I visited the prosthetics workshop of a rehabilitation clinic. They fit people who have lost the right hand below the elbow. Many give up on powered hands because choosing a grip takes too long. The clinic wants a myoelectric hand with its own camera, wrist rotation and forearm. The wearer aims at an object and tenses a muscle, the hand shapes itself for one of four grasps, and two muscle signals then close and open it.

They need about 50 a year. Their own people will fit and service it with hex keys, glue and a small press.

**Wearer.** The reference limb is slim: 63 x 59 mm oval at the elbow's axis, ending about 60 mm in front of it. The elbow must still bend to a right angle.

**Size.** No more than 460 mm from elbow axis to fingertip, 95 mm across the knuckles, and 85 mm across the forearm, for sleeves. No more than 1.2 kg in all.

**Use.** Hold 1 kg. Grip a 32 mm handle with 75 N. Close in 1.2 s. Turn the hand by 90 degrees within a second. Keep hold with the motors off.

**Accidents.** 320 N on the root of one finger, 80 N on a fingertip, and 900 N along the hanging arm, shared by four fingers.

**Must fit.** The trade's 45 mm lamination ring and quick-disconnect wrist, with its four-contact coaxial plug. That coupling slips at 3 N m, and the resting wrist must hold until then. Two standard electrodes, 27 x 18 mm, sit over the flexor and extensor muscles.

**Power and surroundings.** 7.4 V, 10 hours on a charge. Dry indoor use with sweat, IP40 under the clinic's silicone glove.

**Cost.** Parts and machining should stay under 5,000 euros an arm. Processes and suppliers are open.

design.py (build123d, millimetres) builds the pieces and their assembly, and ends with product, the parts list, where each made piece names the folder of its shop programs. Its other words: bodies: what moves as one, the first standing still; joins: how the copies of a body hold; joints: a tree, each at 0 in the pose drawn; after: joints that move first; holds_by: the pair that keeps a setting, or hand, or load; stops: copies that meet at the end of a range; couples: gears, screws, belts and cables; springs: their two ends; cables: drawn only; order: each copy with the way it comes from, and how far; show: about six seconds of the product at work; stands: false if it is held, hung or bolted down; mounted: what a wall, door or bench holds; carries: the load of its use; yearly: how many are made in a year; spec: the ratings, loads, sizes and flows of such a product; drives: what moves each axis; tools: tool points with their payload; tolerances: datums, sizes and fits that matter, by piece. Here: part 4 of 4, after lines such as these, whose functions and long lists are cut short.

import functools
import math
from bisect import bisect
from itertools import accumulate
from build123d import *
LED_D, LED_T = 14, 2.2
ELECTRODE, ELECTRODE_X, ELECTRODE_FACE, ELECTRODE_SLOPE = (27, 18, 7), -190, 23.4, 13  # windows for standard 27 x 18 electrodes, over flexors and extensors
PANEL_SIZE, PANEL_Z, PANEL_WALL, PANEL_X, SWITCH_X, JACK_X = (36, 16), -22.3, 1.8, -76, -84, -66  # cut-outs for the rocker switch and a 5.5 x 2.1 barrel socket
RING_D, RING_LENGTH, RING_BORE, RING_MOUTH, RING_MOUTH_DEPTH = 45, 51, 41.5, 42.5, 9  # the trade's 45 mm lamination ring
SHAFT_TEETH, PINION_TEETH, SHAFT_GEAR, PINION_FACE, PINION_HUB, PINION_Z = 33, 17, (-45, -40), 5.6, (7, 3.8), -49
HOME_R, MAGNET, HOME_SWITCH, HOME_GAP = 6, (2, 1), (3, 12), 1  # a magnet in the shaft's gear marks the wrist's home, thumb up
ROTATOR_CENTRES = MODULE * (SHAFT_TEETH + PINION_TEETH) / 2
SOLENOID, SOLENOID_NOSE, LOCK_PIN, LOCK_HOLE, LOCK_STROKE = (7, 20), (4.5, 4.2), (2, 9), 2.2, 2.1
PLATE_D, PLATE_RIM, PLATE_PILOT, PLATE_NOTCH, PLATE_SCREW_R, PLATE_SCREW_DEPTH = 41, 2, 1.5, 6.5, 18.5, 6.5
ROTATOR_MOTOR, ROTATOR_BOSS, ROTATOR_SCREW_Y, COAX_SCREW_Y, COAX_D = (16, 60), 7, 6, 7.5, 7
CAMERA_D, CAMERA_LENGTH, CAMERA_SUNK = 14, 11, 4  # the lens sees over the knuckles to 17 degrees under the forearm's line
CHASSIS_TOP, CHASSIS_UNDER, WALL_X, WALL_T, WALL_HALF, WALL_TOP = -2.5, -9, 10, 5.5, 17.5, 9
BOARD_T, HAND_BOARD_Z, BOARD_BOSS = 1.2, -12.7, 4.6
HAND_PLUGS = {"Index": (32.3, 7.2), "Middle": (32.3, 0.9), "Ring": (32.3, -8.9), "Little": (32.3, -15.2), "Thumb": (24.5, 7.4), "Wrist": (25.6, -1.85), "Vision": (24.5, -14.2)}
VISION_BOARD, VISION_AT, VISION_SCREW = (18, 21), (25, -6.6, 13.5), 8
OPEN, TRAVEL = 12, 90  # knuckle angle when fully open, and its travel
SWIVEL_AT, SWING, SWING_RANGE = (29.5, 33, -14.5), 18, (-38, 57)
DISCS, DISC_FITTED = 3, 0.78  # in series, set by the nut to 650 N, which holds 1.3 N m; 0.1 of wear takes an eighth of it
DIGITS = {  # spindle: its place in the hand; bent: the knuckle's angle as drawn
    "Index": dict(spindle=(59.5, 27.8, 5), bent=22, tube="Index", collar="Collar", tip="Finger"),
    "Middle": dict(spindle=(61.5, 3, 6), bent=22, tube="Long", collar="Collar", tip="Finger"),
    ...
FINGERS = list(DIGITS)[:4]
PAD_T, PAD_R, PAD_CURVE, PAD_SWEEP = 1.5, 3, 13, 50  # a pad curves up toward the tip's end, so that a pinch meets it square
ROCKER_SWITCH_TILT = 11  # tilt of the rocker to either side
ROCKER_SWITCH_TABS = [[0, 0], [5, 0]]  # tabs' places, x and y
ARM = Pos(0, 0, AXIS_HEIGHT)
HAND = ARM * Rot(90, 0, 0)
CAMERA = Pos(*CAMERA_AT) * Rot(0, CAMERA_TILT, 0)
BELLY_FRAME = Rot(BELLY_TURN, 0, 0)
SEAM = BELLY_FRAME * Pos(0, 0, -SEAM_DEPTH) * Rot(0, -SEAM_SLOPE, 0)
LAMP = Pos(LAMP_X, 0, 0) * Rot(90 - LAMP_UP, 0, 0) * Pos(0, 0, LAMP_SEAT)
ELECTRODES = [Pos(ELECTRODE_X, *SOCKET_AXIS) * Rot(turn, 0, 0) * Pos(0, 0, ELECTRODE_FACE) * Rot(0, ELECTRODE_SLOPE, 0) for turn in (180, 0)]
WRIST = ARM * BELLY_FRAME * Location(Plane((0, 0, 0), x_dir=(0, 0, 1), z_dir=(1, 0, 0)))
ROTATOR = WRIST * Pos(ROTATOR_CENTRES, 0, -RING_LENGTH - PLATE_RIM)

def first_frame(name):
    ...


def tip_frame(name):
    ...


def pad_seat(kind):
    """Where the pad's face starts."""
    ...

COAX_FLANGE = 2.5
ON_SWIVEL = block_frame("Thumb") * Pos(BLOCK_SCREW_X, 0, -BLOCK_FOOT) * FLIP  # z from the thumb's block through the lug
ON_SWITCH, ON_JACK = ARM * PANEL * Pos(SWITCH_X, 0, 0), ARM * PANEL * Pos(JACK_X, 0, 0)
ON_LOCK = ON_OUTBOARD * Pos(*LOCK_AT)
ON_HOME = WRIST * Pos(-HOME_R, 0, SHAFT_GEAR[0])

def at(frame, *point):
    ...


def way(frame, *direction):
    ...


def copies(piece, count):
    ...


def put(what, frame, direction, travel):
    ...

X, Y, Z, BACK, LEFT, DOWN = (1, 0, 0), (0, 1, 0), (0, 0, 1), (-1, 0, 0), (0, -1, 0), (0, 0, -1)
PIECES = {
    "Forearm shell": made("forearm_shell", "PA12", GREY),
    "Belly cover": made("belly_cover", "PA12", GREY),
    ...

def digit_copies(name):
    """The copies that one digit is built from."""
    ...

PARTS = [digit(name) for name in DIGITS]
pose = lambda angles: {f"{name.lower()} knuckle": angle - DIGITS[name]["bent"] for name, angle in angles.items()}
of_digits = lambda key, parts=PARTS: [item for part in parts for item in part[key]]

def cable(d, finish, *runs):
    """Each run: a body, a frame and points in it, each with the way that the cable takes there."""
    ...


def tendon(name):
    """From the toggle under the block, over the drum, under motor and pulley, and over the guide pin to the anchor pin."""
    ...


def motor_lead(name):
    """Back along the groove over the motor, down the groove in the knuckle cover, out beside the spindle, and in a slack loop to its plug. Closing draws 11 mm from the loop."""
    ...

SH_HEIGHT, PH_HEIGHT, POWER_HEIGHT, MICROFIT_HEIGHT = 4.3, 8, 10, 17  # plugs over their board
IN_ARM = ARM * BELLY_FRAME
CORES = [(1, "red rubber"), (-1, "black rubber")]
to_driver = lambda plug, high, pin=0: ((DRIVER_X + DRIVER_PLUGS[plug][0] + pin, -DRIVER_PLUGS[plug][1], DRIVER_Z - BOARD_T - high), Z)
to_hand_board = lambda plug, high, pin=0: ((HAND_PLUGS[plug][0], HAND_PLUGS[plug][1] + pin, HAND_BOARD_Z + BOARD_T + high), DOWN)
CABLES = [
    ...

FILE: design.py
    # The leads of switch and charge socket lie in loops on the pack, so that the belly cover can be laid beside the arm.
    *[cable(1.4, "red rubber", ("forearm", IN_ARM, [((SWITCH_X + tab - 0.4, 0.8 * side, -9 + side), (-1, 0.5 + 0.5 * side, 0)), ((-91 + side, 8.5 + side, -13.5), (-0.4, 0.8, -1)), ((-104, 12 + 0.8 * side, -17.5), BACK),
                                                    ((-124 - 0.8 * side, 0, -17.5), LEFT), ((-104, -11 - 0.8 * side, -18.5), (1, 0, -0.1)), ((-94 + 1.5 * side, -10 - 0.8 * side, -19.5), (1, -0.2, -0.1)),
                                                    to_driver("Switch", MICROFIT_HEIGHT, 1.5 * side)])) for (tab, _), side in zip(ROCKER_SWITCH_TABS, (-1, 1))],
    *[cable(1.2, finish, ("forearm", IN_ARM, [((JACK_X - 3.2, 0, -11.5 + 0.8 * side), (-1, 0.6, -0.3)), ((-78, 6, -17 + 0.7 * side), (-1, 0.2, -0.3)), ((-98, 5, -19.5 + 0.7 * side), (-1, -0.1, -0.2)),
                                              ((-116, 9, -21 + 0.7 * side), (-0.3, 1, 0.2)), ((-106, 19.5, -13.5 + 0.7 * side), (1, 0.1, 0.2)), ((-92, 17, -11.5 + 0.7 * side), (0.9, -1, 0.2)),
                                              to_driver("Charge", PH_HEIGHT, -side)])) for side, finish in CORES],
    cable(2.2, "black rubber", ("forearm", IN_ARM, [((-RING_LENGTH - PLATE_RIM - COAX_FLANGE, 0, 0), BACK), ((-62.5, 3.5, -7), (0, 0.5, -1)), ((-70, 10.5, -14.8), (-1, 0.3, 0.1)), to_driver("Hand", POWER_HEIGHT)])),
    cable(1.8, "black rubber", ("forearm", IN_ARM, [((-RING_LENGTH - PLATE_RIM - ROTATOR_MOTOR[1], 0, ROTATOR_CENTRES), BACK), ((-126, -7, 13), LEFT), ((-121, -20, 8), (0.8, -0.4, -0.4)), ((-98, -21, 0), (1, 0, -0.25)),
                                                    ((-73, -19, -5), (1, 0.2, -0.2)), ((-66, -7.5, -7.8), (0.1, 1, -0.2)), to_driver("Wrist motor", SH_HEIGHT)])),
    *[cable(0.8, finish, ("forearm", ON_LOCK, [((side, 0, -SOLENOID[1]), DOWN)]), ("forearm", IN_ARM, [((-64, -3 + 0.8 * side, -9.5), (-0.6, 0.6, 0.6)), to_driver("Wrist motor", SH_HEIGHT, side / 2)])) for side, finish in CORES],
    cable(1, "grey rubber", ("forearm", ON_HOME, [((0, 0, -HOME_GAP - HOME_SWITCH[1]), DOWN)]), ("forearm", IN_ARM, [((-68.5, 3, -6), (-1, 0.2, 0)), to_driver("Home", SH_HEIGHT)])),
    *[cable(1, "grey rubber", ("forearm", ARM * place, [((ELECTRODE[0] / 2, 0, ELECTRODE[2] - 2), X)]),
            ("forearm", IN_ARM, [*past, ((-104, side * 21, -4), X), ((-95.2, side * 15, -5), (0, -side, 0)), ((-93.8, side * 8.5, -6.2), (0.6, -side, 0)), to_driver(plug, SH_HEIGHT)]))
      for place, side, plug, past in zip(ELECTRODES, (-1, 1), ("Flexor", "Extensor"), ([((-160, -18, -20), (1, -0.4, 0.2)), ((-140, -21.5, -9), (1, 0, 0.3))], [((-150, 20, 12), (1, 0.1, -0.4))]))],
    *[cable(0.7, finish, ("forearm", ARM * LAMP, [((LED_D / 2 - 2.2, side / 2, -LED_T - 0.2), DOWN), ((LED_D / 2 + 1.5, side / 2, -LED_T - 3.2), X), ((25, side / 2, -7), X)]),
            ("forearm", IN_ARM, [((-140, -23, 7 + side / 2), (1, -0.1, -0.3)), ((-108, -22.5, -7 + side / 2), (1, 0.1, -0.2)), ((-76, -18, -10 + side / 2), (1, -0.1, -0.2)), ((-67.5, -11, -11 + side / 2), (-0.2, 1, 0.1)),
                                 to_driver("Lamp", SH_HEIGHT, -side / 2)])) for side, finish in CORES],
    *[cable(1.1, f"{colour} rubber", ("palm", HAND, [((WALL_X + 3, 1.2 * k, 0), X), ((22, HAND_PLUGS["Wrist"][1] + 2.3 * k, 2.2), (1, 0.1 * k, 0)), to_hand_board("Wrist", POWER_HEIGHT, 2.5 * k)]))
      for k, colour in ((-1.5, "red"), (-0.5, "black"), (0.5, "white"), (1.5, "yellow"))],
    cable(1.2, "grey rubber", ("palm", HAND, [((VISION_AT[0] - 6, VISION_AT[1] - VISION_BOARD[1] / 2, VISION_AT[2] + 1.5), LEFT), ((20, -22, 9), DOWN), ((23, -16, 1), (0.3, 0.6, -1)), to_hand_board("Vision", SH_HEIGHT)])),
    cable(0.3, "orange plastic", ("palm", HAND * CAMERA, [((-3.5, 0, -CAMERA_SUNK - CAMERA_LENGTH), DOWN), ((-3.5, 0, -CAMERA_SUNK - CAMERA_LENGTH - 3), DOWN)]),
          ("palm", HAND, [((VISION_AT[0] + 6.5, VISION_AT[1], VISION_AT[2] + BOARD_T + 1.2), DOWN)])),
    *[motor_lead(name) for name in DIGITS], *[tendon(name) for name in FINGERS]]

product = {
    "name": "Camera-guided prosthetic hand with wrist rotator and forearm",
    "yearly": 50,
    "pieces": PIECES,
    "bodies": {
        "forearm": ["Forearm shell-1"],
        "switch rocker": ["Power switch rocker-1"],
        "lock pin": ["Lock pin-1"],
        "wrist motor shaft": ["Wrist gearmotor shaft-1", "Pinion-1", "Pinion set screw, thread lock-1"],
        "palm": ["Chassis-1", "Output shaft-1", *copies("Wrist bearing inner ring", 2), "Shaft circlip-1", "Lock disc-1", "Home magnet-1", "Wrist band-1", "Coupling socket-1", *copies("Coupling socket screw, thread lock", 4), "Coupling plug-1",
                 *copies("Coupling plug screw, thread lock", 4), "Back shell-1", "Palm cover-1", *copies("Shell insert", 3), *copies("Shell screw", 3), "Camera bezel-1", "Camera window-1", "Camera-1", "Camera carrier-1",
                 *copies("Carrier screw", 2), "Vision module-1", *copies("Vision module insert", 2), *copies("Vision module screw", 2), "Hand board-1", *copies("Hand board screw", 3),
                 *copies("Digit screw, thread lock", 4), *of_digits("fixed", PARTS[:4])],
        "thumb base": [*PARTS[4]["fixed"], "Swivel sleeve-1", "Swivel screw, thread lock-1", "Friction washer-1", *copies("Disc spring", DISCS), "Swivel nut, thread lock-1"],
        **{label: members for part in PARTS for label, members in part["bodies"].items()}},
    "joins": [
        ["Inner socket-1", "Forearm shell-1", "glue"], ["Lamination ring-1", "Forearm shell-1", "glue"], ["Lamp lens-1", "Forearm shell-1", "glue"], ["Status lamp-1", "Forearm shell-1", "glue"],
        *[[electrode, "Inner socket-1", "glue"] for electrode in copies("Electrode", 2)],  # silicone, so that they can be pushed out
        ["Battery tape-1", "Forearm shell-1", "glue"], ["Battery-1", "Battery tape-1", "glue"],  # the tape's two halves peel apart
        ["Power switch-1", "Belly cover-1", "snap"],
        *[[insert, "Forearm shell-1", "press"] for insert in copies("Driver board insert", 4) + copies("Belly insert", 4)],  # all inserts are knurled and set with heat
        *[[ring, "Rotator housing-1", "press"] for ring in copies("Wrist bearing outer ring", 2)], *[[ring, "Output shaft-1", "press"] for ring in copies("Wrist bearing inner ring", 2)],
        ["Coupling plug-1", "Coupling socket-1", "snap"], *[[insert, "Back shell-1", "press"] for insert in copies("Shell insert", 3)],
        *[[insert, "Camera carrier-1", "press"] for insert in copies("Vision module insert", 2)],
        ["Camera bezel-1", "Back shell-1", "glue"], ["Camera window-1", "Camera bezel-1", "glue"], ["Camera-1", "Camera carrier-1", "glue"],
        ["Pinion-1", "Wrist gearmotor shaft-1", "glue"],  # retaining compound, besides the set screw on the flat
        ["Pinion bush-1", "Outboard plate-1", "press"], ["Outboard plate-1", "Rotator housing-1", "glue"], ["Home magnet-1", "Output shaft-1", "glue"], ["Home switch-1", "Motor plate-1", "glue"],
        ["Lock disc-1", "Output shaft-1", "glue"], ["Lock solenoid-1", "Outboard plate-1", "glue"],  # retaining compound; the flats carry the torque
        *of_digits("joins")],
    "tolerances": {"together": [["Tendon link", f"{name} finger segment"] for name in FINGERS]},  # the holes of guide and anchor pin are reamed with the finger's own link in its slot
    "joints": [
        {"name": "wrist", "type": "hinge", "on": "forearm", "moves": "palm", "at": at(WRIST, 0, 0, 0), "axis": [1, 0, 0], "range": [-180, 180], "after": {"wrist lock": LOCK_STROKE}},
        {"name": "wrist lock", "type": "slide", "on": "forearm", "moves": "lock pin", "at": at(ON_LOCK, 0, 0, 0), "axis": [-1, 0, 0], "range": [0, LOCK_STROKE]},
        {"name": "wrist motor", "type": "hinge", "on": "forearm", "moves": "wrist motor shaft", "at": at(ROTATOR, 0, 0, 0), "axis": [1, 0, 0]},
        {"name": "thumb swing", "type": "hinge", "on": "palm", "moves": "thumb base", "at": at(ON_SWIVEL, 0, 0, 0), "axis": [1, 0, 0], "range": list(SWING_RANGE), "holds_by": ["Friction washer-1", "Chassis-1"]},  # set with the other hand
        {"name": "power", "type": "hinge", "on": "forearm", "moves": "switch rocker", "at": at(ON_SWITCH, 0, 0, 0.75), "axis": way(ON_SWITCH, *Y), "range": [0, 2 * ROCKER_SWITCH_TILT], "holds_by": ["Power switch rocker-1", "Power switch-1"]},
        *of_digits("joints")],
    "stops": [*[{"joint": "thumb swing", "at": end, "between": ["Block dowel-5", "Chassis-1"]} for end in SWING_RANGE], *of_digits("stops")],
    "couples": [{"follows": "wrist motor", "drive": "wrist", "ratio": -SHAFT_TEETH / PINION_TEETH, "between": ["Pinion-1", "Output shaft-1"]}, *of_digits("couples")],
    "springs": of_digits("springs"),
    # Wrist: 5.4 mN m at 1 A, through 448:1 at 50 per cent. Its brake is the lock at the output, which is in whenever the motor rests.
    "drives": [{"joint": "wrist", "by": ["Wrist gearmotor-1", "Wrist gearmotor shaft-1"], "rated": 0.8, "peak": 1.2, "speed": 150, "brake": True},
               {"joint": "wrist lock", "by": ["Lock solenoid-1", "Lock pin-1"], "rated": 0.4, "peak": 0.8, "speed": 100}, *of_digits("drives")],
    "tools": [{"on": "Palm cover-1", "at": at(HAND, 50, -5, -16.5), "payload_kg": 1}],
    # Electrics. Battery rail: 7.4 V from the 2S pack (1.3 Ah, its own protection and thermistor), 5.3 A for the moment in which all five digits start or meet the object.
    #   Pack > two 1.4 mm leads > driver board J1 > 5 A slow fuse > J2 > rocker switch, which is also the stop and cuts every drive > transistor Q2 > the board's supply plane.
    #   Charge socket (the arm's own medical charger: a steady 0.5 A, up to 8.6 V) > two leads > J3 > 1 A fuse and clamp diode > transistor Q3 > diode > 5 A fuse > pack.
    #   The controller reads the socket's voltage and the pack's thermistor (J1's third lead), and shuts Q3 to a wrong adaptor or a hot pack.
    #   The charger's voltage shuts Q2, so drives and electrodes are dead while it is plugged in.
    #   J4 > four-core cable > coaxial slip ring in the wrist (6 A) > four leads > hand board J1: battery rail, ground and a crossed serial pair.
    # 3.3 V rails: one 250 mA regulator on each board, for its controller; the driver board's also feeds the wrist's encoder and home switch. The vision module feeds the camera.
    # Wrist motor and encoder: six-core cable to J5; the lock's solenoid: two leads in the same plug. One H-bridge of U2 drives the motor, limited to 1 A; the other draws the lock's pin (0.4 A)
    #   while it turns. The motor eases the load off the pin before it is drawn, and stops at one of the disc's holes, every 15 degrees.
    #   Home switch: three-core cable to J9. The wrist finds home at power-on, and the hand is coupled there, thumb up. It turns before the digits close, never with them.
    # Five digit motors: H-bridges U2 to U4 of the hand board, each limited to 1 A, twin leads to J2 to J6. The shunts sense the grip.
    #   The 4.5 V motors get the whole rail for the second of a stroke. The digits have no brakes and no encoders: their worms lock themselves.
    # Two electrodes: battery rail and an analogue input each, three-core cables to J6 and J7 of the driver board. Lamp: transistor Q1, two leads to J8.
    # Vision module: battery rail (0.11 A while it looks) and a serial pair, four-core cable to J7 of the hand board. Camera: flat cable of many cores to the vision module.
    # Both boards get a conformal coat against sweat, with their plugs masked.
    # The last four cables are the fingers' tendons: endless loops of HMPE yarn without a knot, laid up on a jig like a bowstring, which break at 1800 N (1300 N round the toggle).
    #   80 N on the longest finger's pad put 920 N in it. The anchor pin is pressed through the front eye and the link; a few twists at the rear eye set the length before the toggle goes in.
    "cables": CABLES,
    "order": [
        *of_digits("order"),
        {"group": "back", "steps": [{"put": ["Back shell-1"]}, put(copies("Shell insert", 3), HAND, DOWN, 10)]},
        {"group": "eye", "steps": [{"put": ["Camera bezel-1"]}, put("Camera window-1", HAND * CAMERA, DOWN, 8)]},
        {"group": "vision", "steps": [{"put": ["Camera carrier-1"]}, put(copies("Vision module insert", 2), HAND, Z, 10), put("Vision module-1", HAND, Z, 3) | {"path": [[3 * v for v in way(HAND, *Z)], [-30, 0, 0]]},
                                      put(copies("Vision module screw", 2), HAND, Z, 30), put("Camera-1", HAND * CAMERA, Z, 15)]},
        {"group": "hand", "steps": [
            {"put": ["Chassis-1"]}, put("Coupling plug-1", HAND, BACK, 10), put(copies("Coupling plug screw, thread lock", 4), HAND, BACK, 20),
            put("Swivel sleeve-1", HAND, BACK, 18),
            *[{"put": [piece], "path": [[out, 0, 0], [20 * v for v in way(HAND, *DOWN)]]} for piece, out in zip(["Friction washer-1", *copies("Disc spring", DISCS), "Swivel nut, thread lock-1"], (8, 6.5, 5.7, 4.9, 4))],
            put("@thumb", HAND, BACK, 6) | {"path": [[-4, 0, 0], [60 * v for v in way(HAND, 0, 1, -1)]]}, put("Swivel screw, thread lock-1", HAND, X, 30),
            *[put(f"@{name.lower()}", HAND, Z, 45) for name in FINGERS], put(copies("Digit screw, thread lock", 4), HAND, DOWN, 12),
            put("Hand board-1", HAND, DOWN, 15), put(copies("Hand board screw", 3), HAND, DOWN, 12), put("@vision", HAND, Z, 45), put(copies("Carrier screw", 2), HAND, Z, 15),
            put("@back", HAND, Z, 50), put("@eye", HAND * CAMERA, Z, 10), put("Palm cover-1", HAND, DOWN, 25), put(copies("Shell screw", 3), HAND, DOWN, 25)]},
        {"group": "wrist drive", "steps": [
            {"put": ["Motor plate-1"]}, put(["Wrist gearmotor-1", "Wrist gearmotor shaft-1"], WRIST, DOWN, 20), put(copies("Wrist motor screw, thread lock", 2), WRIST, Z, 15), put("Pinion-1", WRIST, Z, 15),
            put("Pinion set screw, thread lock-1", WRIST, X, 12), put("Home switch-1", WRIST, DOWN, 15)]},
        {"group": "outboard bearing", "steps": [{"put": ["Outboard plate-1"]}, put("Pinion bush-1", WRIST, DOWN, 6), put(["Lock solenoid-1", "Lock pin-1"], WRIST, DOWN, 10)]},
        # No press goes through the balls: the front bearing goes on by its inner ring and in by its outer, the rear one by both rings at once.
        {"group": "wrist shaft", "steps": [{"put": ["Output shaft-1"]}, put("Home magnet-1", WRIST, DOWN, 5), put(["Wrist bearing outer ring-1", "Wrist bearing inner ring-1"], WRIST, DOWN, 40)]},
        {"group": "rotator", "steps": [
            {"put": ["Rotator housing-1"]}, put("@wrist shaft", WRIST, Z, 50), put(["Wrist bearing outer ring-2", "Wrist bearing inner ring-2"], WRIST, DOWN, 32),
            put("Shaft circlip-1", WRIST, DOWN, 25), put("Lock disc-1", WRIST, DOWN, 22), put("@outboard bearing", WRIST, DOWN, 22), put("@wrist drive", WRIST, DOWN, 20), put(copies("Motor plate screw, thread lock", 3), WRIST, DOWN, 10),
            put("Coaxial plug-1", WRIST, DOWN, 140), put(copies("Coaxial plug screw", 2), WRIST, DOWN, 10),
            put("Wrist band-1", WRIST, Z, 20), put("Coupling socket-1", WRIST, Z, 20), put(copies("Coupling socket screw, thread lock", 4), WRIST, Z, 25)]},
        {"group": "belly", "steps": [{"put": ["Belly cover-1"]}, put(["Power switch-1", "Power switch rocker-1"], ON_SWITCH, Z, 22), put("Charge socket-1", ON_JACK, Z, 20), put("Charge socket nut-1", ON_JACK, DOWN, 15)]},
        {"put": ["Forearm shell-1"]}, put(copies("Belly insert", 4), SEAM, DOWN, 10), put(copies("Driver board insert", 4), BELLY_FRAME, DOWN, 30),
        put("Status lamp-1", LAMP, Z, 10), put("Lamp lens-1", LAMP, Z, 10), put("Inner socket-1", ARM, BACK, 100),
        *[{"put": [electrode], "path": [[12 * v for v in way(place, *DOWN)], [-90, 0, 0]]} for electrode, place in zip(copies("Electrode", 2), ELECTRODES)],
        put("Lamination ring-1", ARM, X, 55), put("@rotator", ARM, X, 135), put(copies("Rotator screw, thread lock", 2), WRIST, BACK, 12),
        put("Driver board-1", BELLY_FRAME, DOWN, 35), put(copies("Driver board screw", 4), BELLY_FRAME, DOWN, 35),
        put("Battery tape-1", BELLY_FRAME, DOWN, 35), put("Battery-1", BELLY_FRAME, DOWN, 35), put("@belly", SEAM, DOWN, 30), put(copies("Belly screw", 4), SEAM, DOWN, 20), put("@hand", ARM, X, 20)],
    "show": [
        {"light": True, "seconds": 0.3},
        {"move": pose(dict.fromkeys(DIGITS, OPEN)), "seconds": 0.4},
        {"move": {**pose({"Index": 43, "Thumb": 56}), "thumb swing": -SWING, "wrist lock": LOCK_STROKE}, "seconds": 0.8},
        {"move": {"wrist": -90}, "seconds": 0.8},
        {"move": pose({name: DIGITS[name]["bent"] for name in DIGITS}), "seconds": 0.5},
        {"move": {"thumb swing": SWING_RANGE[1], "wrist": 90}, "seconds": 1.3},
        {"move": {**pose({**dict.fromkeys(FINGERS, 87), "Index": 30, "Thumb": 95}), "wrist lock": 0}, "seconds": 1},
        {"move": pose({"Thumb": 40}), "seconds": 0.6},
        {"move": pose({"Index": 87}), "seconds": 0.7},
        {"move": {**pose({name: DIGITS[name]["bent"] for name in DIGITS}), "wrist lock": LOCK_STROKE}, "seconds": 0.9},
        {"move": {"thumb swing": 0, "wrist": 0}, "seconds": 0.7},
        {"move": {"wrist lock": 0}, "seconds": 0.1}],
    "stands": False,
    "mounted": ["Inner socket-1"],
    "carries": [{"on": [digit_copies(name)["tube"] for name in FINGERS], "newtons": 900, "way": [1, 0, 0]}],  # the hand's static limit, on four fingers with the arm hanging
    "spec": {"grams": 1030,
             "volts": 7.4, "watts": 0.9, "run_hours": 10,  # the day's mean: camera and vision module sleep between grasps
             "ip": 40,
             # A finger's static limit, on a handle as near its root as the palm lets it lie: 8.3 N m. 80 N on a fingertip are 13.5 N m, near the yield of the wheel's teeth;
             # the four fingers together put 3 N m on the thumb.
             "loads": [{"on": "Long finger tube-1", "newtons": 320, "way": way(first_frame("Middle"), *Z), "at": at(first_frame("Middle"), 26, 0, 3)},
                       {"on": "Fingertip-2", "newtons": 80, "way": way(tip_frame("Middle"), *Z), "at": at(tip_frame("Middle") * pad_seat("Finger"), 4, 0, PAD_T)}]},
}
